**Background**

An online supplier of replacement drives serves workshops that keep component placement machines running. It needs a small AC servo motor with an absolute optical encoder and no brake. Motors travel singly by parcel and are fitted by technicians who may not have seen one before. Bent contacts and crossed cables are the returns it fears most.

**Goals**

- 20 W continuous at 3,000 rpm, 0.19 N m peak and 6,000 rpm top speed from a 48 V DC bus, bolted to a 150 × 150 × 3 mm aluminium plate in dry indoor air of up to 40 °C.
- Cogging below 2% of rated torque, for slow placement moves.
- Shaft position known at power-up, with whole turns counted while the main supply is off.
- 40 N sideways at the middle of the projecting shaft, and 14 N along it either way.
- No more than 170 g.

**Constraints**

- The machine has a 20 mm H7 bore, 3 mm deep, and two tapped M2.5 holes on a 33 mm circle, on one diagonal of a 28 mm square seat. The screws go in from the motor's side.
- The coupling takes a plain 6 mm h6 shaft, 18 mm long.
- Room behind the mounting face is 70 mm long and 33 mm wide. The motor may be 45 mm high as delivered.
- Both cables plug in on one side. Their sockets take 0.5 mm pins at 2 mm pitch. Four M1.6 screws at 15.2 × 8.6 mm hold the power plug, and two 9.2 mm apart hold the encoder plug. The encoder cable carries 5 V, ground, a battery line, an RS-485 pair and a shield.
- Metal frame parts must be earthed through the power plug.
- 20,000 a year, at a middle price. The maker builds small motors. Dies and moulds are affordable, hand winding is not, and its finest winding needle is 0.7 mm.

## Design

**Four corners and two sets of screws**

20 W at 3,000 rpm is 20/314 = 0.064 N m. The peak is three times that, so the motor must stand short overloads as well as steady heat.

The 28 mm square decides the layout. The machine takes two corners for its M2.5 screws, which leaves the other two for holding the motor together. I use two long M2 tie screws there, on a 32 mm circle, from the rear bracket through the body into the flange. The mounting corners become open channels along the body. A 4.5 mm screw head enters from the side, and a straight 2 mm key reaches it from behind the motor.

I consider an aluminium sleeve for the body. It would carry heat better. But the screw channels come within about 14.2 mm of the axis, so round a 26 mm core it would have only 1.2 mm of wall. It would also need a separate connector pad, and resin round the end turns. I mould the body round the wound stator instead, in a polyester grade of bakelite. One shot makes the housing, the outer insulation and the pad, and holds the receptacle and the threaded inserts. The price is a stator that can't be rewound.

The outside tapers from 28 to 27.4 mm for draft. Four flats on the core, 24.8 mm across, leave about 1.4 mm of resin at the sides. After moulding, both end recesses are bored true to the stator, because a moulded recess alone can't be trusted to centre the rotor.

**Torque across a 0.3 mm gap**

The front bearing is 13 mm outside and so is the magnet. Both pass through a 13.6 mm bore, so the finished rotor goes in from the rear with its front bearing already on.

I choose 12 slots and 8 poles. Nine slots with eight poles would cog less, but each phase would sit on one side and pull the rotor sideways. With 12 and 8 the pull balances, and cogging repeats every 360/24 = 15°. I have the magnet's poles skewed by exactly that angle, which costs about 5% of the torque.

The magnet is one neodymium ring, 13 × 9.6 × 21.3 mm, bonded to the steel shaft. Eight separate segments would need placing one by one. At peak torque the glue sees 190/4.8 = 40 N over 640 mm², or 0.06 MPa. Brass rings at both ends give metal to remove for balance without shorting the magnet's flux.

The core is 43 stamped sheets of 0.5 mm. The slot mouths are 0.9 mm wide for the 0.7 mm needle, and a lane of that width stays free between neighbouring coils. An epoxy-glass wedge then fills the lane and separates the phases. Each coil has 35 turns of 0.265 mm wire, and four in series make a phase of 140 turns and 2.44 ohm. Moulded PPS insulators carry the end turns. The rear one holds 24 pins, which the winder wraps and which enter a ring-shaped board that joins the phases in star. Nobody has to route leads by hand.

I estimate 0.065 N m per ampere with the magnet hot. Rated torque then takes 1 A and the peak takes 3 A. Copper loss at 1 A is 3 × 2.44 = 7.3 W cold, or about 10 W hot. On the specified plate I expect the winding near 105 °C, against 155 °C for class F insulation. The encoder's harness plug is rated for only 85 °C, so its temperature must be worked out too. At 6,000 rpm and rated torque, the back voltage is 33 V between lines. Resistance and inductance bring it to about 43 V, which leaves 5 V of the 48 V bus for the amplifier's own drop. If that is more, the coils must lose turns.

**A shaft that stays put for the encoder**

The bearings' centres lie 2.5 and 40.75 mm behind the mounting face. With 40 N at 9 mm in front of it, the front bearing carries 40 × 49.75/38.25 = 52 N and the rear one 12 N. The shaft's weakest loaded section is the 5.6 mm grinding relief at the front bearing's rear edge. There 437 N mm gives about 25 MPa. Even trebled for the groove's sharp corners, that is 75 MPa, against some 250 MPa for C45 steel in endless reversed bending.

One bearing must fix the shaft lengthwise. If the front one did, the body's length and two sealed joints would enter the encoder's gap. I fix the rear one. A stamped spring plate clamps its outer ring in the bracket, and the encoder hub clamps its inner ring on the shaft. The front bearing floats against a 15 N wave washer, set by a shim.

For the encoder I choose a reflective disc. A transmissive one needs a light source on the far side and a second board. Here one detector lights and reads the 13.6 mm glass disc from 1.8 mm away, the middle of its 1.3 to 2.3 mm range. A zinc carrier centres in the bracket's bore and holds the board on three posts and two pegs. Zinc casts these small pegs and posts to size in one piece. The board is closed in the middle, which keeps the harness away from everything that turns.

**Castings, plugs and earth**

At 20,000 a year dies pay, so flange and bracket are die-cast A380, then machined for their fits, seats and screw holes. The flange's bearing seat is turned on the finished pilot. The shaft is turned and ground.

The PBT encoder cover is wider than the frame, 29.3 mm at its swell, but well inside the room given. Brass sleeves carry its screw load, so the plastic can't creep and the gasket is squeezed by only a fifth.

The power receptacle has four pins in one row, and the encoder's has two rows of three. The shrouds stand at least 0.6 mm above the pins, to guard them from knocks. They differ in size and each has a key, so plugs made to match can't be swapped or reversed. Soft caps cover both in the parcel.

Since the body insulates, earth needs its own path. It runs from the fourth power pin through the winding board to a steel link. The link ends in an eye under the flange at one tie screw. The tie screws carry earth on to the bracket, whose washer seats must stay free of paint.

**Order of work**

The stator is wound, soldered, tested, moulded and bored. The rotor is bonded and balanced, then takes its bearings and the bracket. The flange goes on with sealant, the rotor enters from the rear, and the tie screws close the frame. Carrier, hub, disc and board follow. The rotor is locked with direct current while the encoder's zero is stored. The harness has a spare turn, so the cover can come off far enough to unplug it. A board can be replaced that way, but the zero must be stored again.

**Against the brief**

- Size: met. 62.5 mm of 70 behind the mounting face to the cover screws' heads, 29.3 mm of 33 wide, 38.2 mm of 45 high over the caps.
- Mounting, shaft and plug interfaces: the 20 mm pilot, 33 mm screw circle, 6 mm h6 shaft and the plugs' pins and screw spacings are drawn to the brief. The mounting screws' heads clear the body by less than 0.1 mm, so they must be plain 4.5 mm ones, not knurled. Moulding and hole tolerances must still be summed, and the channels moved inward if they use up that gap. The buyer must also supply the plugs' outlines, keyways and pin order.
- Mass: about 150 g by estimate, against 170 g, to be weighed.
- Power, peak torque, top speed and winding temperature: to be tested. A smaller plate lowers the continuous rating, and no sensor sits in the winding, so the amplifier must limit the current.
- Cogging: to be tested. I expect under 1%, but each 1% of error in the skew adds about 0.5 mN m, with 1.3 allowed, so the magnetising fixture decides it.
- Side load: the shaft carries it by the sums above. Bearing life is to be tested.
- Axial load: rearward it meets a solid shoulder. Forward it relies on the spring plate, estimated at 75 N and 30 N at the worst tolerances, against 14 N. To be tested.
- Position and turn counting: provided for by the absolute disc and the battery line, to be tested.
- Earth: continuity to be tested on every motor.
- Price: not costed.

The shaft leaves through a plain gap of 0.6 mm without an oil seal. That suits dry air, but not an oily gearbox.

design.py (build123d, millimetres) builds the pieces and their assembly, and ends with product, the parts list, where each made piece names the folder of its shop programs. Its other words: bodies: what moves as one, the first standing still; joins: how the copies of a body hold; joints: a tree, each at 0 in the pose drawn; flexible: thin and springy; cables: drawn only; order: each copy with the way it comes from, and how far; show: about six seconds of the product at work; stands: false if it is held, hung or bolted down; mounted: what a wall, door or bench holds; in_place: wound, tied or threaded where it sits; yearly: how many are made in a year; spec: the ratings, loads, sizes and flows of such a product; drives: what moves each axis; tools: tool points with their payload. Part 1 of 2:

FILE: design.py
"""Miniature AC servo motor: 28 mm frame, 20 W, 12 slots, 8 poles, absolute optical encoder."""

import functools
import math

from build123d import *


# Motor frame: z runs rearward along the shaft from the mounting face, y is up, x is to the right as seen from the rear.
# A name that ends in _AT is a station along that z. Diameters end in _D.

# Front flange
FRAME = 28
FLANGE_T = 4
CORNER_R = 2
FLANGE_DRAFT = 1.5  # its sides stay as cast
PILOT_D, PILOT_H = 20, 2
SHAFT_HOLE_D = 7.2
MOUNT_PCD, MOUNT_D, MOUNT_ANGLES = 33, 2.9, (45, 225)  # two M2.5 mounting screws on one diagonal
TIE_PCD, TIE_ANGLES = 32, (135, 315)  # two M2 tie screws on the other
SPIGOT_D, SPIGOT_H = 18, 1.4
SPIGOT_PLAY = 0.04  # turned spigots in bored recesses
DOWEL_PCD, DOWEL_D, DOWEL_H, DOWEL_PLAY = 24, 2, 1, 0.1  # a peg on the body clocks the flange once the spigot has entered
EDGE = 0.3  # lead-in chamfers
HOLE_CHAMFER = 0.2
M2, M2_CLEAR = 2, 2.2
M16, M16_CLEAR = 1.6, 1.8

# Bearings: bore, outside, width, inner ring's outside
FRONT_BEARING = (6, 13, 5, 8.2)  # 686, floats against the wave washer
REAR_BEARING = (5, 13, 4, 7.6)  # 695, clamped in the bracket
BALL_D, RACE_OUT = 2, 0.7
SEAT_D = 13.01  # H7
SHOULDER_D = 10.8  # bears on the outer ring only
WAVE_OD, WAVE_ID, WAVE_T, WAVE_H = 12.6, 10, 0.2, 0.8  # 1.18 high when free, 15 N at this height
SHIM_OD, SHIM_T = 12.8, 0.2  # chosen from 0.1 to 0.3 to set the washer's height
FRONT_BEARING_AT = 0

# Body
BODY_AT, BODY_L = FLANGE_T, 35
BODY_REAR = 27.4  # across the flats at the bracket: half a degree of draft
RELIEF_FRONT, RELIEF_REAR = (33.4, 2.55), (33.6, 2.25)  # channels for the mounting screws' heads: circle of centres, radius
LIP_R, SEAM = 0.3, 0.25  # the seam is the broken edge behind the flange
TIE_HOLE_D, TIE_WAIST_L = (2.7, 2.24, 2.4), 26  # front, waist and rear: cored from both ends
FRONT_RECESS_H, REAR_RECESS_H = 1.6, 1.9
PAD_AT, PAD_L, PAD_TOP, PAD_EDGE = 25, 13.8, 16, 6.4  # the pad is flush with one side and ends at PAD_EDGE
FIELD_INSET, FIELD_H = 0.7, 0.2  # the plug's sealing face
FIELD_KEY = (5.4, 0.5)
POWER_KEY, POWER_KEY_AT = (3, 0.8), 27.9  # a low step in front of the receptacle
POWER_X, POWER_AT = -3.7, PAD_AT + PAD_L / 2
INSERT_D, INSERT_L, INSERT_PITCH = 2.6, 2.5, (15.2, 8.6)  # M1.6 plug screws

# Stator
SLOTS, FIRST_TOOTH = 12, 15
CORE_D, CORE_FLATS, BORE_D = 26, 24.8, 13.6  # the four flats key the core in the body, and leave it a wall
SHEET_T, SHEETS = 0.5, 43
CORE_AT, CORE_L = 9.3, SHEETS * SHEET_T
TOOTH_W, TOOTH_NECK, TOOTH_ROOT = 1.7, 7.25, 11.1  # the tooth runs from its tip's shoulders to the yoke
SLOT_MOUTH, SLOT_R = 0.9, 0.25  # a lane as wide as the mouth stays free between two coils, for a winding needle of 0.7
NOTCH_W, NOTCH_FLOOR, NOTCH_ANGLES = 1.2, 12.2, (45, 225)  # align the stack, and take the insulators' legs
LEG_L, LEG_PLAY = 1.5, 0.1
GATE_FLAT = 0.15  # the insulator's gate is cut off inside the core's outline
LINER_T, LINER_LAP = 0.15, 1  # the liner runs on past each end of the core, through the insulator's plate
SLOT_L = CORE_L + 2 * LINER_LAP
SADDLE_H, SADDLE_R = 0.5, 0.4  # carries the end turns over the liners' edges
WALL_H, INSULATOR_H, BUTTRESS = 2.3, 4, (1.2, 1.2)  # wall and tip guards; the buttresses back the end turns and bear the board, with room for the resin under it
COIL_SPAN = (TOOTH_NECK + LINER_T, TOOTH_ROOT - LINER_T)
COIL_BUILD = 1.2  # four layers at the yoke; toward the tip the coil tapers with the slot
WEDGE = (4.4, 0.8, SLOT_L)  # fills the needle's lane after winding: it parts the two phases, and holds the turns against the resin's flow
TURNS, COIL_WIRE, COIL_OHMS = 35, 0.265, 0.61  # 0.297 over the enamel, in layers of 11, 11, 8 and 5; cold
PEAK_AMPS = 3
TERMINAL_D, TERMINAL_OUT, TERMINAL_SIDE, TERMINAL_FOOT = 0.5, 11.6, 1.4, 0.6  # two a tooth; the needle wraps the coil's ends round them
LEAD_D, WRAP_D, WRAP_H = 0.3, 1.1, 0.6
RING_OD, RING_ID, RING_T, RING_HOLE_D = 25.2, 15.6, 0.8, 0.8  # winding board
RING_AT = CORE_AT + CORE_L + INSULATOR_H
RING_TAB = [(1, 10), (1, 14.4), (-8, 14.4), (-8, 12.1), (-11.2, 8.9), (-9, 6.7)]
PIN_D, PIN_PITCH, PIN_BEND_R, PIN_POINT = 0.5, 2, 1.2, 0.1  # for the 3 A crimp sockets of 2 mm pitch connectors; W, V, U and earth
PIN_FOOT_Y, PIN_TIP_Y, PIN_PROUD, PIN_PLAY = 13.2, 19.4, 0.5, 0.05
EARTH_ANGLE, EARTH_FLAT = TIE_ANGLES[0], 12.9  # the earth link runs from its eye round that tie screw, along a flat of the core, to the board
EARTH_T, EARTH_W, EARTH_EYE_D, EARTH_HOLE_D = 0.4, 1, 4.2, 1.2

# Rotor
SHAFT_D, SHAFT_OUT = 6, 18  # h6
CENTRE_D = 2  # centre hole for grinding
SHAFT_UNDER, JOURNAL_TIGHT = 0.004, 0.004  # the middles of h6 and k5
POLES, MAGNET_T, MAGNET_L = 8, 1.7, 21.3  # one ring
MAGNET_SKEW = 360 / math.lcm(SLOTS, POLES)  # its poles are magnetised with a twist of one cogging period from end to end
YOKE_D = 9.6
GLUE = 0.02
BALANCE_ID, BALANCE_T = 8, 2.5
FRONT_COLLAR_D, REAR_COLLAR_D = 7.5, 7
UNDERCUT_W, UNDERCUT_H = 0.6, 0.2  # grinding reliefs
STUB_D, STUB_PLAY, STUB_AT, SHAFT_END_AT = 4, 0.01, 42.5, 46.5  # the journal ends inside the bearing, so that the hub clamps the ring
STUB_THREAD_L, STUB_DRILL_L = 5, 6.2

# Rear bracket
BRACKET_AT, BRACKET_T = BODY_AT + BODY_L, 6
BRACKET_REAR = 27.7
BRACKET_RELIEF = (34.4, 2)
STEP_Y, STEP_FOOT, STEP_OUT = 5.2, 9.4, 0.4  # the sides step out to meet the wider cover
REGISTER_D, REGISTER_ID = 24, 21.6
POCKET_SPAN, POCKET_ARC, POCKET_H = (8.2, 10.4), 60, 3
INNER_PCD, INNER_ANGLES = 17.8, (30, 150, 270)  # retainer screws from the front, carrier screws from the rear
RETAINER_D, RETAINER_ID, RETAINER_T = 21.2, 14.2, 0.3
TONGUE_W, TONGUE_R = 2.4, 0.8  # only three tongues, midway between the screws, reach the bearing
RETAINER_NIP = 0.25  # the bearing stands proud of its seat and springs them with 75 N, or 30 N if it is 0.12 narrow and the seat 0.03 deep
REAR_BEARING_AT = BRACKET_AT - RETAINER_NIP
LOCK_OD, LOCK_ID, LOCK_T = 4.4, 2.1, 0.5
TIE_L, TIE_THREAD_L, TIE_SHANK_D = 45, 8, 1.74  # M2 rolled on its blank; longer than stock screws
TIE_HEAD_D, TIE_HEAD_H, TIE_KEY, TIE_SOCKET_H = 3.8, 1.6, 1.5, 1

# Encoder
ENCODER_AT = BRACKET_AT + BRACKET_T
CARRIER_D, CARRIER_ID, CARRIER_T, CARRIER_SPIGOT_H = 21.4, 8.6, 2.2, 1.2
POST_ANGLES, POST_D, POST_H = (90, 210, 330), 3.3, 3.9
PEG_ANGLES, PEG_POST_D, PEG_D, PEG_H, PEG_HOLE_D = (0, 180), 2.4, 1.2, 0.9, 1.25  # two pegs locate the board, and a third below clocks the carrier
SHROUD_SPAN, SHROUD_ARC, SHROUD_H = (7.5, 8.5), 40, 1.6
CARRIER_DRAFT, CARRIER_PLAY = 1.5, 0.1
TRACK_R = 5.6  # the detector lights the tracks and reads their reflection, on the -x side
HUB_AT = REAR_BEARING_AT + REAR_BEARING[2]
HUB_D, HUB_FLANGE_D, HUB_FLANGE_T, HUB_NOSE_H, HUB_END_GAP = 6.5, 7.8, 1, 0.9, 0.4
DISC_D, DISC_ID, DISC_T, DISC_PLAY = 13.6, 5, 0.7, 0.2  # centred on the turning shaft within its play, then bonded
DISC_AT = ENCODER_AT + CARRIER_T + 0.5
BOARD_D, BOARD_T, BOARD_SLOT_W = 21, 1, 1.8  # closed in the middle: it shuts all that turns off from the harness
BOARD_AT = ENCODER_AT + CARRIER_T + POST_H
DETECTOR_W, DETECTOR_H = 3, 0.9
SOCKET_Y, SOCKET, SOCKET_WALL, PLUG_OUT, PLUG_GRIP = -5.9, (8, 2.9, 4.25), 0.5, 2, 0.02  # JST SH, 6 ways, top entry
WAYS, WAY_PITCH, WIRE_D, WIRE_BEND_R = 6, 1, 0.6, 1.8
LOOP_CENTRE, LOOP_R, LOOP_PITCH, LOOP_LIFT = (-0.5, 2.2), 3, 0.65, 3  # the harness's spare turn over the board
LOOP_ENTRY_Y = 8.5

# Encoder cover
GASKET_T, GASKET_GAP = 0.8, 0.65  # 40 Shore A, squeezed by a fifth
SLEEVE_D, SLEEVE_L = 3, 15  # moulded in: they take the screws' load to the bracket and set that gap
LUG = (1, 5, 1.2)
COVER_AT, COVER_L = ENCODER_AT + GASKET_GAP, 16.5
COVER_W, COVER_H, COVER_R = 28.8, 27.8, 0.6
COVER_TAPER = 0.15  # half a degree of draft
TIE_NOTCH, MOUNT_NOTCH = (9, 6), (10.7, 11.8)  # inside corners of the four corner steps
KEY_WAY_R = 1.4  # lets a straight 2 mm key reach the mounting screws
BARREL_D = 29.3  # swells through both sides
COVER_SCREW_PITCH, BOSS_D, BOSS_WEB = (22.6, 13.6), 5, 1.8
HEAD_RECESS_D, HEAD_RECESS_H = 4.8, COVER_L + GASKET_GAP - SLEEVE_L
EAR_GAP, EAR_T = 2.3, 2  # guards over the tie screws' heads
ROOM_D, COVER_WALL, DOME_D = 21.6, 1.5, 19
ROOM_SIDE, ROOM_TOP = (25.8, 6.4), (15.4, 24.8)
DECK, DECK_X, DECK_H = (17.4, 15), 1.2, 0.3
SIGNAL_X, SIGNAL_AT = 3.5, 53.2
NECK, NECK_TOP, WINDOW = (13, 12.6), 15.6, (9, 8.6)

# Receptacles and caps; plan sizes are across and along the motor
PLATFORM, PLATFORM_R, PLATFORM_T = (19.6, 16), 2.5, 1.2
PLINTH, PLINTH_R, PLINTH_H, PLINTH_TAB = (16, 12.6), 2.4, 0.4, (5.2, 0.7)
SHELL_WALL, SHELL_R, SHELL_DRAFT, KEY_W = 0.9, 1.1, 0.6, 0.9
SIGNAL_SHELL, SIGNAL_SHELL_H = (13.4, 9.8), 3.8
SIGNAL_SCREW_PITCH, SIGNAL_BOSS_W = 9.2, 4.2  # two M1.6 screws hold the encoder's plug
LOCATOR_H, LOCATOR_PLAY, SHEAR_H, SHEAR_BEAD = 1.4, 0.05, 0.8, 0.12  # shear joint: the locator's root is too wide for the window by the bead, a side
CONTACT_L, CONTACT_TAIL_Y = 7, 13.4  # two rows of three, as thick and as far apart as the power pins
POWER_SHELL, POWER_SHELL_H, POWER_BASE_T = (11.2, 5.6), 4, 1.4
CAP_WALL, CAP_GRIP, CAP_EDGE_R = 0.85, 0.2, 0.6  # the grip is a side
POWER_CAP_H, POWER_CAP_PEAK = 4.9, 2.2
SIGNAL_CAP_H, SIGNAL_CAP_PEAK = 4.6, 2.4
CAP_RIDGE = (1, 0.8)

ON_BASE = (Align.CENTER, Align.CENTER, Align.MIN)
HANGING = (Align.CENTER, Align.CENTER, Align.MAX)
UPRIGHT = Rot(-90, 0, 0)  # stands a piece on the motor's top
FLIPPED = Rot(180, 0, 0)
TOOTH_PITCH = 360 / SLOTS
FIELD_TOP = PAD_TOP + FIELD_H
PLINTH_TOP = NECK_TOP + PLATFORM_T + PLINTH_H
MAGNET_OD = YOKE_D + 2 * MAGNET_T
PIN_XS = [POWER_X + PIN_PITCH * (1.5 - k) for k in range(4)]
CONTACT_SPOTS = [(PIN_PITCH * i / 2, PIN_PITCH * j) for i in (-1, 1) for j in (1, 0, -1)]
SIGNAL_INSERTS = [(side * SIGNAL_SCREW_PITCH / 2, 0, PLATFORM_T + PLINTH_H + SIGNAL_SHELL_H) for side in (-1, 1)]
WAY_XS = [WAY_PITCH * (k - (WAYS - 1) / 2) for k in range(WAYS)]


def polar(radius, angle):
    return radius * math.cos(math.radians(angle)), radius * math.sin(math.radians(angle))


def turned(point, angle):
    return polar(math.hypot(*point), math.degrees(math.atan2(point[1], point[0])) + angle)


def on_circle(diameter, angles):
    return [polar(diameter / 2, angle) for angle in angles]


def corners(pitch):
    return [(i * pitch[0] / 2, j * pitch[1] / 2) for i, j in ((1, 1), (-1, 1), (-1, -1), (1, -1))]


def grown(size, by):
    return size[0] + 2 * by, size[1] + 2 * by


def half_section(points):
    """The section of a round piece, from (diameter, z) pairs."""
    with BuildSketch(Plane.XZ) as section:
        Polygon(*[(d / 2, z) for d, z in points], align=None)
    return section.sketch


def sector(span, arc, angle=0):
    """A piece of a ring between two radii, centred on an angle."""
    with BuildSketch() as piece:
        Circle(span[1])
        Circle(span[0], mode=Mode.SUBTRACT)
        Polygon((0, 0), *[polar(2 * span[1], angle + k * arc / 2) for k in (-1, 0, 1)], align=None, mode=Mode.INTERSECT)
    return piece.sketch


TOOTH_ANGLES = [FIRST_TOOTH + k * TOOTH_PITCH for k in range(SLOTS)]
SLOT_ANGLES = [angle + TOOTH_PITCH / 2 for angle in TOOTH_ANGLES]
MOUNT_HOLES = on_circle(MOUNT_PCD, MOUNT_ANGLES)
TIE_HOLES = on_circle(TIE_PCD, TIE_ANGLES)
INNER_HOLES = on_circle(INNER_PCD, INNER_ANGLES)
POSTS = on_circle(INNER_PCD, POST_ANGLES)
COVER_HOLES = corners(COVER_SCREW_PITCH)
PEGS = on_circle(INNER_PCD, PEG_ANGLES)
DOWEL_SPOT = polar(DOWEL_PCD / 2, TIE_ANGLES[1])
EARTH_SPOT = polar(EARTH_FLAT + EARTH_T / 2, EARTH_ANGLE)
TERMINALS = [[turned((TERMINAL_OUT, side * TERMINAL_SIDE), angle) for side in (-1, 1)] for angle in TOOTH_ANGLES]
TERMINAL_SPOTS = [spot for pair in TERMINALS for spot in pair]


# ---- Frame


def flange_bore():
    """Shaft hole, washer's floor and bearing seat, from front to rear."""
    floor, mouth = FRONT_BEARING_AT - WAVE_H - SHIM_T, FLANGE_T + SPIGOT_H
    return [(SHAFT_HOLE_D, -PILOT_H), (SHAFT_HOLE_D, floor), (SEAT_D, floor), (SEAT_D, mouth - EDGE), (SEAT_D + 2 * EDGE, mouth)]


def make_front_flange():
    mouth, spigot = FLANGE_T + SPIGOT_H, SPIGOT_D - SPIGOT_PLAY
    with BuildPart() as flange:
        with BuildSketch(Plane.XY.offset(FLANGE_T)):
            RectangleRounded(FRAME, FRAME, CORNER_R)
        extrude(amount=-FLANGE_T, taper=FLANGE_DRAFT)
        revolve(half_section([(0, -PILOT_H), (PILOT_D - 2 * EDGE, -PILOT_H), (PILOT_D, EDGE - PILOT_H), (PILOT_D, FLANGE_T / 2),
                              (spigot, FLANGE_T / 2), (spigot, mouth - EDGE), (spigot - 2 * EDGE, mouth), (0, mouth)]), Axis.Z)
        revolve(half_section([(0, -PILOT_H), *flange_bore(), (0, mouth)]), Axis.Z, mode=Mode.SUBTRACT)
        for holes, d in ((MOUNT_HOLES, MOUNT_D), (TIE_HOLES, M2)):
            with Locations(*[Pos(*hole) * FLIPPED for hole in holes]):
                CounterSinkHole(d / 2, d / 2 + HOLE_CHAMFER, counter_sink_angle=90)
        with Locations((*DOWEL_SPOT, FLANGE_T)):
            CounterSinkHole((DOWEL_D + DOWEL_PLAY) / 2, DOWEL_D / 2 + EDGE, DOWEL_H + 0.5, 90)
    return flange.part


def frame_section(across, relief, z):
    """The square section with a channel in each corner behind a mounting hole."""
    with BuildSketch(Plane.XY.offset(z)) as section:
        RectangleRounded(across, across, CORNER_R)
        with Locations(*on_circle(relief[0], MOUNT_ANGLES)):
            Circle(relief[1], mode=Mode.SUBTRACT)
        fillet([v for v in section.vertices() if v.X * v.Y > 0 and max(abs(v.X), abs(v.Y)) > across / 2 - 0.01], LIP_R)
    return section.sketch


def square_hull():
    """The body's drafted outline without its channels."""
    with BuildPart() as hull:
        for across, z in ((FRAME, 0), (FRAME, SEAM), (BODY_REAR, BODY_L)):
            with BuildSketch(Plane.XY.offset(z)):
                RectangleRounded(across, across, CORNER_R)
        loft(ruled=True)
    return hull.part


def pin_places():
    return [Pos(x, PIN_FOOT_Y, POWER_AT) for x in PIN_XS]


def insert_places():
    return [Pos(POWER_X + x, FIELD_TOP, POWER_AT + z) * UPRIGHT for x, z in corners(INSERT_PITCH)]


POWER_PLACE = Pos(POWER_X, FIELD_TOP, POWER_AT) * UPRIGHT
SIGNAL_PLACE = Pos(SIGNAL_X, NECK_TOP, SIGNAL_AT) * UPRIGHT
EARTH_PLACE = Pos(*TIE_HOLES[0], BODY_AT + EARTH_T) * Rot(0, 0, EARTH_ANGLE) * FLIPPED
INSULATOR_PLACES = (Pos(0, 0, CORE_AT) * Rot(0, 0, 2 * EARTH_ANGLE) * FLIPPED, Pos(0, 0, CORE_AT + CORE_L))


@functools.cache
def moulded_in():
    """All that stands in the body's mould, with its solder and sealant, in the body's coordinates. The resin buries the end turns and both ends of the full slots."""
    with BuildPart() as stator:
        extrude(Pos(0, 0, CORE_AT - LINER_LAP) * core_outline(), SLOT_L)  # core, liners, coil sides and wedges; the resin that soaks in between the wires is not drawn
        extrude(Pos(0, 0, CORE_AT - WALL_H) * lined_outline(), CORE_L + 2 * WALL_H)  # insulators
        for z in (CORE_AT - WALL_H - LINER_LAP - SADDLE_H, CORE_AT + CORE_L + LINER_LAP + SADDLE_H):
            extrude(Pos(0, 0, z) * coil_beds(), WALL_H, mode=Mode.SUBTRACT)
        extrude(Pos(0, 0, CORE_AT - INSULATOR_H) * buttresses(), CORE_L + 2 * INSULATOR_H)
        extrude(Pos(0, 0, CORE_AT + LEG_L) * notches(), CORE_L - 2 * LEG_L, mode=Mode.SUBTRACT)
        add([Pos(0, 0, CORE_AT) * Rot(0, 0, angle) * make_coil() for angle in TOOTH_ANGLES])
        extrude(Pos(0, 0, RING_AT) * ring_outline(), RING_T)
        add([Pos(*spot, TERMINAL_AT) * make_terminal_pin() for spot in TERMINAL_SPOTS])
        with Locations(*[(*spot, CORE_AT + CORE_L + WALL_H) for spot in TERMINAL_SPOTS]):
            Cylinder((TERMINAL_D + LEAD_D) / 2, WRAP_H, align=ON_BASE)
        add([EARTH_PLACE * make_earth_link(), POWER_PLACE * make_power_receptacle(), *[place * make_power_pin() for place in pin_places()]])
        with Locations(*[Pos(x, FIELD_TOP, POWER_AT) * UPRIGHT for x in PIN_XS]):
            Cylinder(PIN_D, POWER_BASE_T, align=HANGING)
        with Locations(*insert_places()):
            Cylinder(INSERT_D / 2, INSERT_L, align=HANGING)
    return Pos(0, 0, -BODY_AT) * stator.part


def body_form():
    """The body with nothing moulded in."""
    pad_front, pad_rear = PAD_AT - BODY_AT, PAD_AT - BODY_AT + PAD_L
    side = lambda z: -(FRAME + (BODY_REAR - FRAME) * (z - SEAM) / (BODY_L - SEAM)) / 2
    top = Plane(origin=(0, PAD_TOP, 0), x_dir=(-1, 0, 0), z_dir=(0, 1, 0))
    field = (PAD_EDGE - side(pad_rear) - 2 * FIELD_INSET, PAD_L - 2 * FIELD_INSET)
    with BuildPart() as body:
        loft([frame_section(FRAME - 2 * SEAM, RELIEF_FRONT, 0), frame_section(FRAME, RELIEF_FRONT, SEAM), frame_section(BODY_REAR, RELIEF_REAR, BODY_L)], ruled=True)
        with BuildSketch(top):
            Polygon((-PAD_EDGE, pad_front), (-side(pad_front), pad_front), (-side(pad_rear), pad_rear), (-PAD_EDGE, pad_rear), align=None)
        extrude(amount=BODY_REAR / 2 - CORNER_R - PAD_TOP - 1)
        chamfer(body.faces().sort_by(Axis.Y)[-1].edges(), HOLE_CHAMFER)
        with BuildSketch(top):
            with Locations((-POWER_X, POWER_AT - BODY_AT)):
                RectangleRounded(*field, FIELD_INSET)
            with Locations((-POWER_X, pad_front + FIELD_INSET)):
                Rectangle(FIELD_KEY[0], 2 * FIELD_KEY[1] - HOLE_CHAMFER)
        extrude(amount=FIELD_H)
        with BuildSketch(top.offset(FIELD_H)):
            with Locations((-POWER_X, POWER_KEY_AT - BODY_AT)):
                Rectangle(*POWER_KEY)
        extrude(amount=FIELD_H)
        with Locations(DOWEL_SPOT):
            Cylinder(DOWEL_D / 2, DOWEL_H, align=HANGING)
        chamfer(body.faces().sort_by(Axis.Z)[0].edges(), EDGE)
        revolve(half_section([(0, 0), (SPIGOT_D + 2 * EDGE, 0), (SPIGOT_D, EDGE), (SPIGOT_D, FRONT_RECESS_H), (BORE_D, FRONT_RECESS_H),
                              (BORE_D, BODY_L - REAR_RECESS_H), (REGISTER_D, BODY_L - REAR_RECESS_H), (REGISTER_D, BODY_L - EDGE),
                              (REGISTER_D + 2 * EDGE, BODY_L), (0, BODY_L)]), Axis.Z, mode=Mode.SUBTRACT)
        for hole in TIE_HOLES:
            revolve(Pos(*hole) * half_section([(0, 0), *zip(TIE_HOLE_D, (0, TIE_WAIST_L, BODY_L - 1)), (TIE_HOLE_D[2], BODY_L), (0, BODY_L)]), Axis((*hole, 0), (0, 0, 1)), mode=Mode.SUBTRACT)
    return body.part


def make_body():
    with BuildPart() as body:
        add(body_form())
        add(moulded_in(), mode=Mode.SUBTRACT)
    return body.part


def bracket_blank():
    """The bracket's drafted outline."""
    ends = ((BODY_REAR, RELIEF_REAR, 0, 0), (BRACKET_REAR, BRACKET_RELIEF, BRACKET_T, 0.2))
    with BuildPart() as blank:
        loft([frame_section(across, relief, z) for across, relief, z, _ in ends], ruled=True)
        for s in (1, -1):
            for across, _, z, more in ends:
                inner, outer = across / 2 - STEP_OUT, across / 2 + STEP_OUT
                with BuildSketch(Plane.XY.offset(z)):
                    Polygon(*[(s * x, s * y) for x, y in ((inner, -STEP_Y - 2 * STEP_OUT - more), (outer, -STEP_Y - more), (outer, STEP_FOOT - STEP_OUT + more),
                                                          (inner, STEP_FOOT + STEP_OUT + more))], align=None)
            loft(ruled=True)
    return blank.part


def bracket_pockets():
    with BuildSketch() as pockets:
        for angle in POST_ANGLES:
            SlotArc(Edge.make_circle(sum(POCKET_SPAN) / 2, start_angle=angle - POCKET_ARC / 2, end_angle=angle + POCKET_ARC / 2), POCKET_SPAN[1] - POCKET_SPAN[0])
    return pockets.sketch


def make_rear_bracket():
    spigot, seat = REGISTER_D - SPIGOT_PLAY, REAR_BEARING[2] - RETAINER_NIP
    with BuildPart() as bracket:
        add(bracket_blank())
        revolve(half_section([(REGISTER_ID, 0), (REGISTER_ID, -SPIGOT_H), (spigot - 2 * EDGE, -SPIGOT_H), (spigot, EDGE - SPIGOT_H), (spigot, 0)]), Axis.Z)
        revolve(half_section([(0, 0), (SEAT_D + 2 * EDGE, 0), (SEAT_D, EDGE), (SEAT_D, seat), (SHOULDER_D, seat), (SHOULDER_D, BRACKET_T), (0, BRACKET_T)]), Axis.Z, mode=Mode.SUBTRACT)
        extrude(bracket_pockets(), POCKET_H, taper=5, mode=Mode.SUBTRACT)
        for holes, d in ((TIE_HOLES, M2_CLEAR), (COVER_HOLES, M2), (INNER_HOLES, M16)):
            with Locations(*holes):
                Cylinder(d / 2, BRACKET_T, align=ON_BASE, mode=Mode.SUBTRACT)
        with Locations((*PEGS[0], BRACKET_T)):
            Hole(PEG_HOLE_D / 2, PEG_H + EDGE)
    return bracket.part


def retainer_window():
    with BuildSketch() as window:
        Circle(RETAINER_ID / 2)
        with PolarLocations(SHOULDER_D / 2, len(POST_ANGLES), POST_ANGLES[0]):
            Rectangle(RETAINER_ID, TONGUE_W, align=(Align.MIN, Align.CENTER), mode=Mode.SUBTRACT)
        fillet([v for v in window.vertices() if math.hypot(v.X, v.Y) > RETAINER_ID / 2 - 0.01 and abs(v.Y) > 0.01], TONGUE_R)
    return window.sketch


def make_bearing_retainer():
    with BuildPart() as retainer:
        with BuildSketch():
            Circle(RETAINER_D / 2)
            add(retainer_window(), mode=Mode.SUBTRACT)
            with Locations(*INNER_HOLES):
                Circle(M16_CLEAR / 2, mode=Mode.SUBTRACT)
        extrude(amount=RETAINER_T)
    return retainer.part


def tie_head():
    """The head's outline, from the shank to the top."""
    return [(TIE_SHANK_D, 0), (TIE_HEAD_D, 0), (TIE_HEAD_D, TIE_HEAD_H - EDGE), (TIE_HEAD_D - 2 * EDGE, TIE_HEAD_H), (0, TIE_HEAD_H)]


def make_tie_screw():
    with BuildPart() as screw:
        revolve(half_section([(0, -TIE_L), (M2, -TIE_L), (M2, TIE_THREAD_L - TIE_L), (TIE_SHANK_D, TIE_THREAD_L - TIE_L), *tie_head()]), Axis.Z)
        with BuildSketch(Plane.XY.offset(TIE_HEAD_H)):
            RegularPolygon(TIE_KEY / 2, 6, major_radius=False)
        extrude(amount=-TIE_SOCKET_H, mode=Mode.SUBTRACT)
    return screw.part


# ---- Stator


def lane_edge(along):
    """How far from a tooth's middle the needle's lane begins."""
    half = math.radians(TOOTH_PITCH / 2)
    return (along * math.sin(half) - SLOT_MOUTH / 2) / math.cos(half)


def slot_corners(film=0):
    """The slot on +x, inside a film on its walls: from the bore along one tooth's shoulder and flank to the yoke, and back along the next tooth."""
    half = math.radians(TOOTH_PITCH / 2)
    neck, flank, root = TOOTH_NECK + film, TOOTH_W / 2 + film, TOOTH_ROOT - film
    side = [(BORE_D / 2 - SHEET_T, SLOT_MOUTH / 2), *[turned((along, -across), TOOTH_PITCH / 2) for along, across in ((neck, lane_edge(neck)), (neck, flank), (root, flank))]]
    return [*[(x, -y) for x, y in side], (root / math.cos(half), 0), *side[::-1]]


def slot_outline():
    with BuildSketch() as slot:
        Polygon(*slot_corners(), align=None)
        fillet([v for v in slot.vertices() if abs(v.Y) > SLOT_MOUTH / 2 + 0.01], SLOT_R)
    return slot.sketch


def slot_room():
    with BuildSketch() as room:
        Polygon(*slot_corners(LINER_T), align=None)
    return room.sketch


def core_outline():
    with BuildSketch() as outline:
        Circle(CORE_D / 2)
        Rectangle(CORE_FLATS, CORE_FLATS, mode=Mode.INTERSECT)
        Rectangle(2 * EARTH_FLAT, 2 * CORE_D, rotation=EARTH_ANGLE, mode=Mode.INTERSECT)
        Circle(BORE_D / 2, mode=Mode.SUBTRACT)
    return outline.sketch


def notches(play=0):
    with BuildSketch() as pair:
        with PolarLocations(NOTCH_FLOOR + play / 2, len(NOTCH_ANGLES), NOTCH_ANGLES[0]):
            Rectangle(NOTCH_W, NOTCH_W - play, align=(Align.MIN, Align.CENTER))
    return pair.sketch


def slotted_outline():
    with BuildSketch() as outline:
        add(core_outline())
        with PolarLocations(0, SLOTS, SLOT_ANGLES[0]):
            add(slot_outline(), mode=Mode.SUBTRACT)
    return outline.sketch


def make_lamination():
    with BuildPart() as sheet:
        with BuildSketch():
            add(slotted_outline())
            add(notches(), mode=Mode.SUBTRACT)
        extrude(amount=SHEET_T)
    return sheet.part


def make_slot_liner():
    """Lines yoke, flanks and shoulders up to the slot's mouth."""
    with BuildPart() as liner:
        with BuildSketch():
            add(slot_outline())
            add(slot_room(), mode=Mode.SUBTRACT)
        extrude(amount=SLOT_L)
    return liner.part


def make_slot_wedge():
    with BuildPart() as wedge:
        with Locations((BORE_D / 2, 0, 0)):
            Box(*WEDGE, align=(Align.MIN, Align.CENTER, Align.MIN))
    return wedge.part


COIL_WINDOW = (TOOTH_W + 2 * LINER_T, SLOT_L + 2 * SADDLE_H)
TERMINAL_AT = CORE_AT + CORE_L + TERMINAL_FOOT


def lined_outline():
    with BuildSketch() as outline:
        add(core_outline())
        with PolarLocations(0, SLOTS, SLOT_ANGLES[0]):
            add(slot_room(), mode=Mode.SUBTRACT)
            Rectangle(TOOTH_ROOT + 2 * LINER_T, SLOT_MOUTH, align=(Align.MIN, Align.CENTER), mode=Mode.SUBTRACT)  # leads the wedge in
    return outline.sketch


def coil_beds():
    with BuildSketch() as beds:
        with PolarLocations(COIL_SPAN[0], SLOTS, FIRST_TOOTH):
            Rectangle(COIL_SPAN[1] - COIL_SPAN[0], COIL_WINDOW[0] + 2 * LINER_T, align=(Align.MIN, Align.CENTER))
    return beds.sketch


def buttresses():
    with BuildSketch() as blocks:
        with PolarLocations(COIL_SPAN[1], SLOTS, FIRST_TOOTH):
            Rectangle(*BUTTRESS, align=(Align.MIN, Align.CENTER))
    return blocks.sketch


@functools.cache
def make_insulator():
    plate = Plane.XY.offset(LINER_LAP)
    with BuildPart() as saddle:
        Box(COIL_SPAN[1] - COIL_SPAN[0], COIL_WINDOW[0], SADDLE_H, align=ON_BASE)
        fillet(saddle.edges().filter_by(Axis.X).group_by(Axis.Z)[-1], SADDLE_R)
    with BuildPart() as insulator:
        extrude(slotted_outline(), LINER_LAP)
        with BuildSketch(plate):  # outer wall and tip guards; like the saddles, they reach over the liners' ends and shut them in
            add(lined_outline())
            add(coil_beds(), mode=Mode.SUBTRACT)
        extrude(amount=WALL_H - LINER_LAP)
        extrude(plate * buttresses(), INSULATOR_H - LINER_LAP)
        with Locations(plate), PolarLocations(sum(COIL_SPAN) / 2, SLOTS, FIRST_TOOTH):
            add(saddle.part)
        with BuildSketch():
            add(notches(LEG_PLAY))
            Circle(CORE_D / 2, mode=Mode.INTERSECT)
        extrude(amount=-LEG_L)
        split(bisect_by=Plane.XZ.offset(CORE_FLATS / 2 - GATE_FLAT), keep=Keep.BOTTOM)
    return insulator.part


def make_terminal_insulator():
    """The rear insulator, moulded round the terminal pins."""
    with BuildPart() as insulator:
        add(make_insulator())
        with Locations(*[(*spot, WALL_H) for spot in TERMINAL_SPOTS]):
            Hole(TERMINAL_D / 2, WALL_H - TERMINAL_FOOT)
    return insulator.part


@functools.cache
def make_terminal_pin():
    with BuildPart() as pin:
        Cylinder(TERMINAL_D / 2, RING_AT + RING_T + PIN_PROUD - TERMINAL_AT, align=ON_BASE)
        chamfer(pin.edges().sort_by(Axis.Z)[-1], PIN_POINT)
    return pin.part


@functools.cache
def make_coil():
    """Round the tooth on +x, with both ends led to their wraps; z = 0 is the core's front face."""
    (tip, root), flank, wall = COIL_SPAN, COIL_WINDOW[0] / 2, CORE_L + WALL_H
    terminals = [(TERMINAL_OUT, side * TERMINAL_SIDE, wall) for side in (-1, 1)]
    with BuildSketch(Plane.YZ.offset(tip)) as window:
        with Locations((0, CORE_L / 2)):
            RectangleRounded(*COIL_WINDOW, SADDLE_R)
    with BuildPart() as coil:
        with BuildSketch(Plane.XY.offset(SADDLE_R - SADDLE_H - LINER_LAP)):
            Polygon((tip, flank), (root, flank), (root, lane_edge(root)), (tip, lane_edge(tip)), align=None)
            Rectangle(2 * root, 2 * (flank + COIL_BUILD), mode=Mode.INTERSECT)
        sweep(path=window.sketch.wire())
        with Locations(*terminals):
            Cylinder(WRAP_D / 2, WRAP_H, align=ON_BASE)
            with Locations(Location((0, 0, WRAP_H / 2), (0, 90, 0))):
                Cylinder(LEAD_D / 2, WRAP_D, align=HANGING)
            Cylinder(TERMINAL_D / 2 + GLUE, WRAP_H, align=ON_BASE, mode=Mode.SUBTRACT)
    return coil.part


def ring_outline():
    with BuildSketch() as outline:
        Circle(RING_OD / 2)
        Polygon(*RING_TAB, align=None)
        Circle(RING_ID / 2, mode=Mode.SUBTRACT)
        fillet([v for v in outline.vertices() if abs(v.Y) > 1], 0.5)
    return outline.sketch


RING_HOLES = [(spot, RING_HOLE_D) for spot in (*TERMINAL_SPOTS, *[(x, PIN_FOOT_Y) for x in PIN_XS])] + [(EARTH_SPOT, EARTH_HOLE_D)]


def make_winding_board():
    with BuildPart() as board:
        with BuildSketch():
            add(ring_outline())
            for spot, d in RING_HOLES:
                with Locations(spot):
                    Circle(d / 2, mode=Mode.SUBTRACT)
        extrude(amount=RING_T)
    return board.part


PIN_LEG, PIN_FOOT = PIN_TIP_Y - PIN_FOOT_Y, RING_AT + RING_T + PIN_PROUD - POWER_AT


@functools.cache
def make_power_pin():
    with BuildPart() as pin:
        with BuildLine():
            FilletPolyline((0, PIN_LEG, 0), (0, 0, 0), (0, 0, PIN_FOOT), radius=PIN_BEND_R)
        with BuildSketch(Plane.XZ.offset(-PIN_LEG)):
            Circle(PIN_D / 2)
        sweep()
        chamfer(pin.faces().sort_by(Axis.Y)[-1].edges(), PIN_POINT)
    return pin.part


EARTH_REACH, EARTH_L = TIE_PCD / 2 - EARTH_FLAT, RING_AT + RING_T + PIN_PROUD - BODY_AT


@functools.cache
def make_earth_link():
    """An eye round the tie screw at the origin, and a tail that is bent along the core."""
    with BuildPart() as link:
        with BuildSketch(Plane.XZ) as side:
            Polygon((0, 0), (0, EARTH_T), (-EARTH_REACH, EARTH_T), (-EARTH_REACH, EARTH_T - EARTH_L), (EARTH_T - EARTH_REACH, EARTH_T - EARTH_L), (EARTH_T - EARTH_REACH, 0), align=None)
            fillet(side.vertices().sort_by_distance((-EARTH_REACH, EARTH_T, 0))[0], 2 * EARTH_T)
            fillet(side.vertices().sort_by_distance((EARTH_T - EARTH_REACH, 0, 0))[0], EARTH_T)
        extrude(amount=EARTH_W / 2, both=True)
        Cylinder(EARTH_EYE_D / 2, EARTH_T, align=ON_BASE)
        fillet(link.edges().filter_by(Axis.Z).filter_by_position(Axis.X, -EARTH_EYE_D / 2, 0), EDGE)
        Hole(TIE_HOLE_D[0] / 2)
    return link.part


# ---- Rotor


def shaft_steps():
    """Diameter, start, end, and which end has a grinding relief (-1 the start, 1 the end, 0 neither)."""
    front, rear = FRONT_BEARING_AT + FRONT_BEARING[2], CORE_AT + CORE_L
    return [(SHAFT_D - SHAFT_UNDER, -SHAFT_OUT, FRONT_BEARING_AT, 0), (FRONT_BEARING[0] + JOURNAL_TIGHT, FRONT_BEARING_AT, front, 1),
            (FRONT_COLLAR_D, front, CORE_AT - BALANCE_T, 0), (BALANCE_ID - 2 * GLUE, CORE_AT - BALANCE_T, CORE_AT, 1),
            (YOKE_D - 2 * GLUE, CORE_AT, rear, 0), (BALANCE_ID - 2 * GLUE, rear, rear + BALANCE_T, -1),
            (REAR_COLLAR_D, rear + BALANCE_T, REAR_BEARING_AT, 0), (REAR_BEARING[0] + JOURNAL_TIGHT, REAR_BEARING_AT, STUB_AT, -1),
            (STUB_D - STUB_PLAY, STUB_AT, SHAFT_END_AT, 0)]


def make_shaft():
    with BuildPart() as shaft:
        for d, start, end, relief in shaft_steps():
            with Locations((0, 0, start)):
                Cylinder(d / 2, end - start, align=ON_BASE)
        rims = shaft.edges().filter_by(GeomType.CIRCLE)
        chamfer(rims.sort_by(Axis.Z)[0], EDGE)
        for z, d in ((CORE_AT - BALANCE_T, BALANCE_ID), (CORE_AT + CORE_L + BALANCE_T, BALANCE_ID), (STUB_AT, REAR_BEARING[0]), (SHAFT_END_AT, STUB_D)):
            chamfer([e for e in shaft.edges().filter_by(GeomType.CIRCLE) if abs(e.arc_center.Z - z) < 0.01 and abs(2 * e.radius - d) < 0.1], HOLE_CHAMFER)
        for d, start, end, relief in shaft_steps():
            if relief:
                with BuildSketch(Plane.XY.offset(start if relief < 0 else end - UNDERCUT_W)):
                    Circle(d)
                    Circle(round(d) / 2 - UNDERCUT_H, mode=Mode.SUBTRACT)
                extrude(amount=UNDERCUT_W, mode=Mode.SUBTRACT)
        with Locations((0, 0, SHAFT_END_AT)):
            Hole(M2 / 2, STUB_THREAD_L)
            Hole(M16 / 2, STUB_DRILL_L)
        with Locations((0, 0, -SHAFT_OUT)):
            Cone(CENTRE_D / 2, 0, CENTRE_D / 2, align=ON_BASE, mode=Mode.SUBTRACT)
    return shaft.part


def make_magnet():
    with BuildPart() as magnet:
        Cylinder(MAGNET_OD / 2, MAGNET_L, align=ON_BASE)
        Hole(YOKE_D / 2)
        chamfer(magnet.edges().filter_by(GeomType.CIRCLE), HOLE_CHAMFER)
    return magnet.part


def make_balance_ring():
    """z = 0 lies against the shoulder of the magnet's seat."""
    with BuildPart() as ring:
        revolve(half_section([(BALANCE_ID + 2 * EDGE, 0), (MAGNET_OD, 0), (MAGNET_OD, BALANCE_T - EDGE), (MAGNET_OD - 2 * EDGE, BALANCE_T),
                              (BALANCE_ID, BALANCE_T), (BALANCE_ID, EDGE)]), Axis.Z)
    return ring.part


# ---- Encoder


def carrier_casting():
    """The carrier before its holes are drilled."""
    spigot, lean = SHOULDER_D - CARRIER_PLAY, 2 * CARRIER_T * math.tan(math.radians(CARRIER_DRAFT))
    with BuildPart() as casting:
        revolve(half_section([(CARRIER_ID + lean / 2, -CARRIER_SPIGOT_H), (spigot - EDGE, -CARRIER_SPIGOT_H), (spigot - lean / 2, EDGE - CARRIER_SPIGOT_H), (spigot, 0),
                              (CARRIER_D, 0), (CARRIER_D - lean, CARRIER_T), (CARRIER_ID + lean, CARRIER_T), (CARRIER_ID, 0)]), Axis.Z)
        for angle in POST_ANGLES:  # screens the disc's rim from stray light, and braces the post
            extrude(Pos(0, 0, CARRIER_T) * sector(SHROUD_SPAN, SHROUD_ARC, angle), SHROUD_H)
        with Locations(*[(*post, CARRIER_T) for post in POSTS]):
            Cone(POST_D / 2, (POST_D - 2 * lean) / 2, POST_H, align=ON_BASE)
        with Locations(*[(*peg, CARRIER_T) for peg in PEGS]):
            Cone(PEG_POST_D / 2, (PEG_POST_D - 2 * lean) / 2, POST_H, align=ON_BASE)
        with Locations(*[(*peg, CARRIER_T + POST_H) for peg in PEGS], Pos(*PEGS[0]) * FLIPPED):
            Cylinder(PEG_D / 2, PEG_H - HOLE_CHAMFER, align=ON_BASE)
            with Locations((0, 0, PEG_H - HOLE_CHAMFER)):
                Cone(PEG_D / 2, PEG_D / 2 - HOLE_CHAMFER, HOLE_CHAMFER, align=ON_BASE)
    return casting.part


def make_optics_carrier():
    with BuildPart() as carrier:
        add(carrier_casting())
        with Locations(*POSTS):
            Hole(M16 / 2)
        with Locations(*INNER_HOLES):
            Hole(M16_CLEAR / 2)
    return carrier.part


def hub_profile():
    """The outside, from the open end to the nose."""
    seat, nose = DISC_AT - HUB_AT, DISC_ID - DISC_PLAY
    return [(HUB_D, 0), (HUB_D, seat - HUB_FLANGE_T), (HUB_FLANGE_D, seat - HUB_FLANGE_T), (HUB_FLANGE_D, seat), (nose, seat),
            (nose, seat + HUB_NOSE_H - EDGE), (nose - 2 * EDGE, seat + HUB_NOSE_H)]


HUB_L, HUB_BORE_L = DISC_AT - HUB_AT + HUB_NOSE_H, SHAFT_END_AT - HUB_AT + HUB_END_GAP


def make_disc_hub():
    with BuildPart() as hub:
        revolve(half_section([*hub_profile(), (M2_CLEAR, HUB_L), (M2_CLEAR, HUB_BORE_L), (STUB_D, HUB_BORE_L), (STUB_D, EDGE), (STUB_D + 2 * EDGE, 0)]), Axis.Z)
    return hub.part


def make_code_disc():
    with BuildPart() as disc:
        Cylinder(DISC_D / 2, DISC_T, align=ON_BASE)
        Hole(DISC_ID / 2)
    return disc.part


def board_outline():
    """A disc with an open slot for each screw."""
    with BuildSketch() as outline:
        Circle(BOARD_D / 2)
        with PolarLocations(INNER_PCD / 2 + BOARD_SLOT_W / 2, len(POSTS), POST_ANGLES[0]):
            SlotCenterToCenter(BOARD_SLOT_W, BOARD_SLOT_W, mode=Mode.SUBTRACT)
    return outline.sketch


def make_encoder_board():
    with BuildPart() as board:
        with BuildSketch():
            add(board_outline())
            with Locations(*PEGS):
                Circle(PEG_HOLE_D / 2, mode=Mode.SUBTRACT)
        extrude(amount=BOARD_T)
    return board.part


def make_detector():
    with BuildPart() as detector:
        Box(DETECTOR_W, DETECTOR_W, DETECTOR_H, align=ON_BASE)
    return detector.part


def make_board_socket():
    with BuildPart() as socket:
        Box(*SOCKET, align=ON_BASE)
        with BuildSketch(Plane.XY.offset(SOCKET[2])):
            Rectangle(*grown(SOCKET, -SOCKET_WALL))
            with Locations((0, SOCKET[1] / 2)):
                Rectangle(KEY_W, SOCKET[1], mode=Mode.ADD)  # keyway
        extrude(amount=1 - SOCKET[2], mode=Mode.SUBTRACT)
    return socket.part


def make_harness_plug():
    """z = 0 is the socket's mouth."""
    with BuildPart() as plug:
        Box(*SOCKET[:2], PLUG_OUT, align=ON_BASE)
        with BuildSketch():
            Rectangle(*grown(SOCKET, PLUG_GRIP - SOCKET_WALL))
            with Locations((0, SOCKET[1] / 4)):
                Rectangle(KEY_W, SOCKET[1] / 2)
        extrude(amount=1 - SOCKET[2])
    return plug.part


# ---- Cover, receptacles and caps


def cover_outline(less=0, z=0):
    """The cover's section, drawn in all round by its draft."""
    w, h = COVER_W / 2 - less, COVER_H / 2 - less
    (mount_x, mount_y), (tie_x, tie_y) = grown(MOUNT_NOTCH, -less / 2), grown(TIE_NOTCH, -less / 2)
    half = [(w, mount_y), (mount_x, mount_y), (mount_x, h), (-tie_x, h), (-tie_x, tie_y), (-w, tie_y)]
    with BuildSketch() as barrel:
        Circle(BARREL_D / 2 - less)
        Rectangle(2 * BARREL_D, 2 * tie_y - 1, mode=Mode.INTERSECT)
    with BuildSketch(Plane.XY.offset(z)) as outline:
        Polygon(*half, *[(-x, -y) for x, y in half], align=None)
        fillet([v for v in outline.vertices() if abs(v.X) > w - 0.01 or abs(v.Y) > h - 0.01], COVER_R - less)
        add(barrel.sketch)
        with Locations(*[hole for hole in COVER_HOLES if hole[0] * hole[1] < 0]):
            Circle(BOSS_D / 2 - less)
        Rectangle(COVER_SCREW_PITCH[0], COVER_SCREW_PITCH[1] + 2 * (BOSS_WEB - less))
        with Locations(*MOUNT_HOLES):
            Circle(KEY_WAY_R + less, mode=Mode.SUBTRACT)
    return outline.sketch


def ear_outline():
    with BuildSketch() as ears:
        RectangleRounded(COVER_H, COVER_H - 0.2, CORNER_R)
        with Locations(*[(s * COVER_H / 2, -s * COVER_H / 2) for s in (1, -1)]):
            Rectangle(2 * (COVER_H / 2 - TIE_NOTCH[0] + 0.6), 2 * (COVER_H / 2 - TIE_NOTCH[1] + 0.6), mode=Mode.INTERSECT)
    return ears.sketch


def cover_room():
    """The hollow for the encoder."""
    depth = COVER_L - HEAD_RECESS_H - 1
    with BuildPart() as room:
        Cone(ROOM_D / 2, ROOM_D / 2 - COVER_TAPER, depth, align=ON_BASE)
        for size in (ROOM_SIDE, ROOM_TOP):
            with BuildSketch():
                RectangleRounded(*size, 1)
            extrude(amount=depth, taper=math.degrees(COVER_TAPER / depth))
        Cone(DOME_D / 2 + 0.2, DOME_D / 2, COVER_L - COVER_WALL, align=ON_BASE)
    return room.part


def cover_top(y):
    return Plane(origin=(0, y, SIGNAL_AT - COVER_AT), x_dir=(1, 0, 0), z_dir=(0, 1, 0))


def make_encoder_cover():
    with BuildPart() as cover:
        loft([cover_outline(), cover_outline(COVER_TAPER, COVER_L)], ruled=True)
        extrude(Pos(0, 0, EAR_GAP) * ear_outline(), EAR_T)
        with BuildSketch(cover_top(COVER_H / 2 - 1)):
            with Locations((DECK_X, SIGNAL_AT - COVER_AT - COVER_L / 2)):
                Rectangle(*DECK)
        extrude(amount=1 + DECK_H)
        with BuildSketch(cover_top(COVER_H / 2)):
            with Locations((SIGNAL_X, 0)):
                RectangleRounded(*NECK, CORNER_R)
        extrude(amount=NECK_TOP - COVER_H / 2)
        add(cover_room(), mode=Mode.SUBTRACT)
        with BuildSketch(cover_top(NECK_TOP)):
            with Locations((SIGNAL_X, 0)):
                RectangleRounded(*WINDOW, SHELL_R)
        extrude(amount=-NECK_TOP / 3, mode=Mode.SUBTRACT)
        with Locations(*COVER_HOLES):
            Hole(SLEEVE_D / 2)
        with BuildSketch(Plane.XY.offset(COVER_L)):  # the two recesses beside the mounting screws' ways are open to the side
            with Locations(*COVER_HOLES):
                Circle(HEAD_RECESS_D / 2)
            with Locations(*[(x + math.copysign(HEAD_RECESS_D / 2, x), y) for x, y in COVER_HOLES if x * y > 0]):
                Rectangle(HEAD_RECESS_D, HEAD_RECESS_D)
        extrude(amount=-HEAD_RECESS_H, mode=Mode.SUBTRACT)
    return cover.part


def make_cover_gasket():
    with BuildPart() as gasket:
        with BuildSketch():
            add(cover_outline())
            Circle(ROOM_D / 2, mode=Mode.SUBTRACT)
            with Locations(*COVER_HOLES):
                Circle(SLEEVE_D / 2, mode=Mode.SUBTRACT)
            with Locations(*TIE_HOLES):
                Circle(LOCK_OD / 2, mode=Mode.SUBTRACT)
        extrude(amount=GASKET_T)
        with BuildSketch(Plane.XY.offset(GASKET_T)):  # two lugs locate it in the cover
            with GridLocations(ROOM_SIDE[0] - LUG[0] - 0.1, 0, 2, 1):
                SlotOverall(*LUG[1::-1], rotation=90)
        extrude(amount=LUG[2], taper=3)
    return gasket.part


def shroud(size, height):
    """The wall round a receptacle's pins, with a key so that the plug goes in one way only."""
    with BuildPart() as wall:
        with BuildSketch():
            RectangleRounded(*size, SHELL_R)
        extrude(amount=height, taper=SHELL_DRAFT)
        with BuildSketch(Plane.XY.offset(height)):
            RectangleRounded(*grown(size, -SHELL_WALL), SHELL_R / 2)
        extrude(amount=-height, taper=SHELL_DRAFT, mode=Mode.SUBTRACT)
        with BuildSketch():
            with Locations((size[0] / 5, size[1] / 2 - SHELL_WALL)):
                Rectangle(KEY_W, SHELL_WALL + 0.2)
        extrude(amount=height - 1, taper=SHELL_DRAFT)
    return wall.part

def make_encoder_receptacle():
    """z = 0 lies on the cover's neck; +y points to the shaft."""
    floor = PLATFORM_T + PLINTH_H
    with BuildPart() as receptacle:
        with BuildSketch():
            RectangleRounded(*PLATFORM, PLATFORM_R)
        extrude(amount=PLATFORM_T)
        fillet(receptacle.faces().sort_by(Axis.Z)[-1].edges(), EDGE)
        with BuildSketch(Plane.XY.offset(PLATFORM_T)):
            RectangleRounded(*PLINTH, PLINTH_R)
            Rectangle(PLINTH_TAB[0], PLINTH[1] + 2 * PLINTH_TAB[1])
        extrude(amount=PLINTH_H)
        add(Pos(0, 0, floor) * shroud(SIGNAL_SHELL, SIGNAL_SHELL_H))
        with BuildSketch(Plane.XY.offset(floor)):  # bosses for the plug's screws
            with GridLocations(SIGNAL_SCREW_PITCH + SIGNAL_BOSS_W, 0, 2, 1):
                SlotCenterToCenter(SIGNAL_BOSS_W, SIGNAL_BOSS_W)
            Rectangle(*grown(SIGNAL_SHELL, -SHELL_WALL / 2), mode=Mode.INTERSECT)
        extrude(amount=SIGNAL_SHELL_H, taper=SHELL_DRAFT)
        with Locations(*SIGNAL_INSERTS):
            Hole(INSERT_D / 2, INSERT_L)
        for over, height in ((-LOCATOR_PLAY, LOCATOR_H), (SHEAR_BEAD, SHEAR_H)):  # locates in the cover's window, and is welded there
            with BuildSketch():
                RectangleRounded(*grown(WINDOW, over), SHELL_R + over)
                RectangleRounded(*grown(WINDOW, -LOCATOR_PLAY - SHELL_WALL), EDGE, mode=Mode.SUBTRACT)
            extrude(amount=-height)
        with Locations(*CONTACT_SPOTS):
            Hole(PIN_D / 2)
    return receptacle.part


def make_encoder_contact():
    with BuildPart() as contact:
        Cylinder(PIN_D / 2, CONTACT_L, align=ON_BASE)
    return contact.part


@functools.cache
def make_power_receptacle():
    """z = 0 is level with the pad; the base below it is moulded in."""
    with BuildPart() as receptacle:
        with BuildSketch():
            RectangleRounded(*POWER_SHELL, SHELL_R)
        extrude(amount=-POWER_BASE_T)
        add(shroud(POWER_SHELL, POWER_SHELL_H))
        with Locations(*[(x - POWER_X, 0) for x in PIN_XS]):
            Hole((PIN_D + PIN_PLAY) / 2)
    return receptacle.part


def cap_form(size, radius, height, peak):
    """A box with round corners under a peaked roof."""
    with BuildPart() as form:
        with BuildSketch():
            RectangleRounded(*size, radius)
        extrude(amount=height)
        with BuildSketch(Plane.XY.offset(height)):
            RectangleRounded(*size, radius)
        with BuildSketch(Plane.XY.offset(height + peak)):
            RectangleRounded(*CAP_RIDGE, EDGE)
        loft(ruled=True)
    return form.part


def cap(shell, height, peak):
    inside, eave = grown(shell, -CAP_GRIP), height - CAP_WALL + 0.35
    with BuildPart() as cap_:
        add(cap_form(grown(inside, CAP_WALL), SHELL_R + CAP_WALL - CAP_GRIP - 0.25, height, peak))
        fillet(cap_.edges().filter_by_position(Axis.Z, height - 0.01, height + 0.01), CAP_EDGE_R)
        add(cap_form(inside, SHELL_R - EDGE, eave, peak - EDGE), mode=Mode.SUBTRACT)
    return cap_.part


def make_power_cap():
    return cap(POWER_SHELL, POWER_CAP_H, POWER_CAP_PEAK)


def make_encoder_cap():
    return cap(SIGNAL_SHELL, SIGNAL_CAP_H, SIGNAL_CAP_PEAK)


# ---- Standard parts


def make_inner_ring(bore, outside, width, land):
    with BuildPart() as ring:
        Cylinder(land / 2, width, align=ON_BASE)
        Hole(bore / 2)
        with Locations((0, 0, width / 2)):
            Torus(land / 2 + RACE_OUT, BALL_D / 2 + GLUE, mode=Mode.SUBTRACT)
    return ring.part


def make_outer_ring(bore, outside, width, land):
    """With its balls and shields."""
    with BuildPart() as ring:
        revolve(half_section([(outside, 0), (outside, width), (SHOULDER_D, width), (SHOULDER_D, width - EDGE), (land + 0.2, width - EDGE),
                              (land + 0.2, EDGE), (SHOULDER_D, EDGE), (SHOULDER_D, 0)]), Axis.Z)
        with Locations((0, 0, width / 2)):
            Torus(land / 2 + RACE_OUT, BALL_D / 2)
    return ring.part


def make_wave_washer():
    wave = (WAVE_H - WAVE_T) / 2
    rim = lambda d: Edge.make_spline([(*polar(d / 2, a), wave + wave * math.cos(math.radians(3 * a))) for a in range(0, 360, 10)], periodic=True)
    with BuildPart() as washer:
        extrude(Face.make_surface_from_curves(rim(WAVE_ID), rim(WAVE_OD)), amount=WAVE_T, dir=(0, 0, 1))
    return washer.part


def make_shim():
    with BuildPart() as shim:
        Cylinder(SHIM_OD / 2, SHIM_T, align=ON_BASE)
        Hole(WAVE_ID / 2)
    return shim.part


def make_lock_washer():
    with BuildPart() as washer:
        Cylinder(LOCK_OD / 2, LOCK_T, align=ON_BASE)
        Hole(LOCK_ID / 2)
        with Locations(Location((LOCK_OD / 2, 0, LOCK_T / 2), (30, 0, 0))):
            Box(LOCK_OD, 0.2, 4 * LOCK_T, mode=Mode.SUBTRACT)
    return washer.part


def make_pan_screw(d, length, head_d, head_h):
    with BuildPart() as screw:
        Cylinder(head_d / 2, head_h, align=ON_BASE)
        fillet(screw.edges().sort_by(Axis.Z)[-1], head_h / 2)
        revolve(half_section([(0, 0), (d, 0), (d, 0.2 - length), (d - 0.4, -length), (0, -length)]), Axis.Z)
        with BuildSketch(Plane.XY.offset(head_h)):
            for turn in (0, 90):
                Rectangle(0.55 * head_d, 0.25 * d, rotation=turn)
        extrude(amount=-0.6 * head_h, mode=Mode.SUBTRACT)
    return screw.part


def make_socket_screw(d, length, head_d, key):
    with BuildPart() as screw:
        revolve(half_section([(0, d), (head_d - EDGE, d), (head_d, d - EDGE / 2), (head_d, 0), (d, 0), (d, 0.2 - length), (d - 0.4, -length), (0, -length)]), Axis.Z)
        with BuildSketch(Plane.XY.offset(d)):
            RegularPolygon(key / 2, 6, major_radius=False)
        extrude(amount=-0.55 * d, mode=Mode.SUBTRACT)
    return screw.part


def make_pad_insert():
    with BuildPart() as insert:
        Cylinder(INSERT_D / 2, INSERT_L, align=HANGING)
        Hole(M16 / 2)
    return insert.part


def make_cover_sleeve():
    with BuildPart() as sleeve:
        Cylinder(SLEEVE_D / 2, SLEEVE_L, align=ON_BASE)
        Hole(M2_CLEAR / 2)
    return sleeve.part


MOTOR = Plane(origin=(0, 0, FRAME / 2), x_dir=(-1, 0, 0), z_dir=(0, 1, 0)).location


def at(z, spot=(0, 0), turn=0):
    return MOTOR * Pos(*spot, z) * Rot(0, 0, turn)


if __name__ == "__main__":
    lamination, liner, wedge, coil, terminal, sleeve = make_lamination(), make_slot_liner(), make_slot_wedge(), make_coil(), make_terminal_pin(), make_cover_sleeve()
    balance_ring, insert, contact, lock_washer = make_balance_ring(), make_pad_insert(), make_encoder_contact(), make_lock_washer()
    tie_screw, cover_screw = make_tie_screw(), make_socket_screw(M2, 20, 3.8, 1.5)
    retainer_screw, encoder_screw = make_pan_screw(M16, 3, 3.2, 1.3), make_pan_screw(M16, 5, 3.2, 1.3)
    assembly = Compound(children=[
        at(0) * make_front_flange(),  # Front flange-1
        at(BODY_AT) * make_body(),  # Body-1
        *[at(CORE_AT + k * SHEET_T) * lamination for k in range(SHEETS)],  # Lamination
        *[at(CORE_AT - LINER_LAP, turn=angle) * liner for angle in SLOT_ANGLES],  # Slot liner
        MOTOR * INSULATOR_PLACES[0] * make_insulator(),  # Insulator-1
        MOTOR * INSULATOR_PLACES[1] * make_terminal_insulator(),  # Terminal insulator-1
        *[at(TERMINAL_AT, spot) * terminal for spot in TERMINAL_SPOTS],  # Terminal pin
        *[at(CORE_AT, turn=angle) * coil for angle in TOOTH_ANGLES],  # Coil
        *[at(CORE_AT - LINER_LAP, turn=angle) * wedge for angle in SLOT_ANGLES],  # Slot wedge
        at(RING_AT) * make_winding_board(),  # Winding board-1
        MOTOR * EARTH_PLACE * make_earth_link(),  # Earth link-1
        MOTOR * POWER_PLACE * make_power_receptacle(),  # Power receptacle-1
        *[MOTOR * place * make_power_pin() for place in pin_places()],  # Power pin
        *[MOTOR * place * insert for place in insert_places()],  # Pad insert
        at(0) * make_shaft(),  # Shaft-1
        at(CORE_AT + (CORE_L - MAGNET_L) / 2) * make_magnet(),  # Magnet-1
        at(CORE_AT) * FLIPPED * balance_ring,  # Balance ring-1
        at(CORE_AT + CORE_L) * balance_ring,  # Balance ring-2
        at(FRONT_BEARING_AT - WAVE_H - SHIM_T) * make_shim(),  # Shim-1
        at(FRONT_BEARING_AT - WAVE_H) * make_wave_washer(),  # Wave washer-1
        at(FRONT_BEARING_AT) * make_inner_ring(*FRONT_BEARING),  # Front bearing inner ring-1
        at(FRONT_BEARING_AT) * make_outer_ring(*FRONT_BEARING),  # Front bearing outer ring-1
        at(REAR_BEARING_AT) * make_inner_ring(*REAR_BEARING),  # Rear bearing inner ring-1
        at(REAR_BEARING_AT) * make_outer_ring(*REAR_BEARING),  # Rear bearing outer ring-1
        at(BRACKET_AT) * make_rear_bracket(),  # Rear bracket-1
        at(BRACKET_AT - RETAINER_T) * make_bearing_retainer(),  # Bearing retainer-1
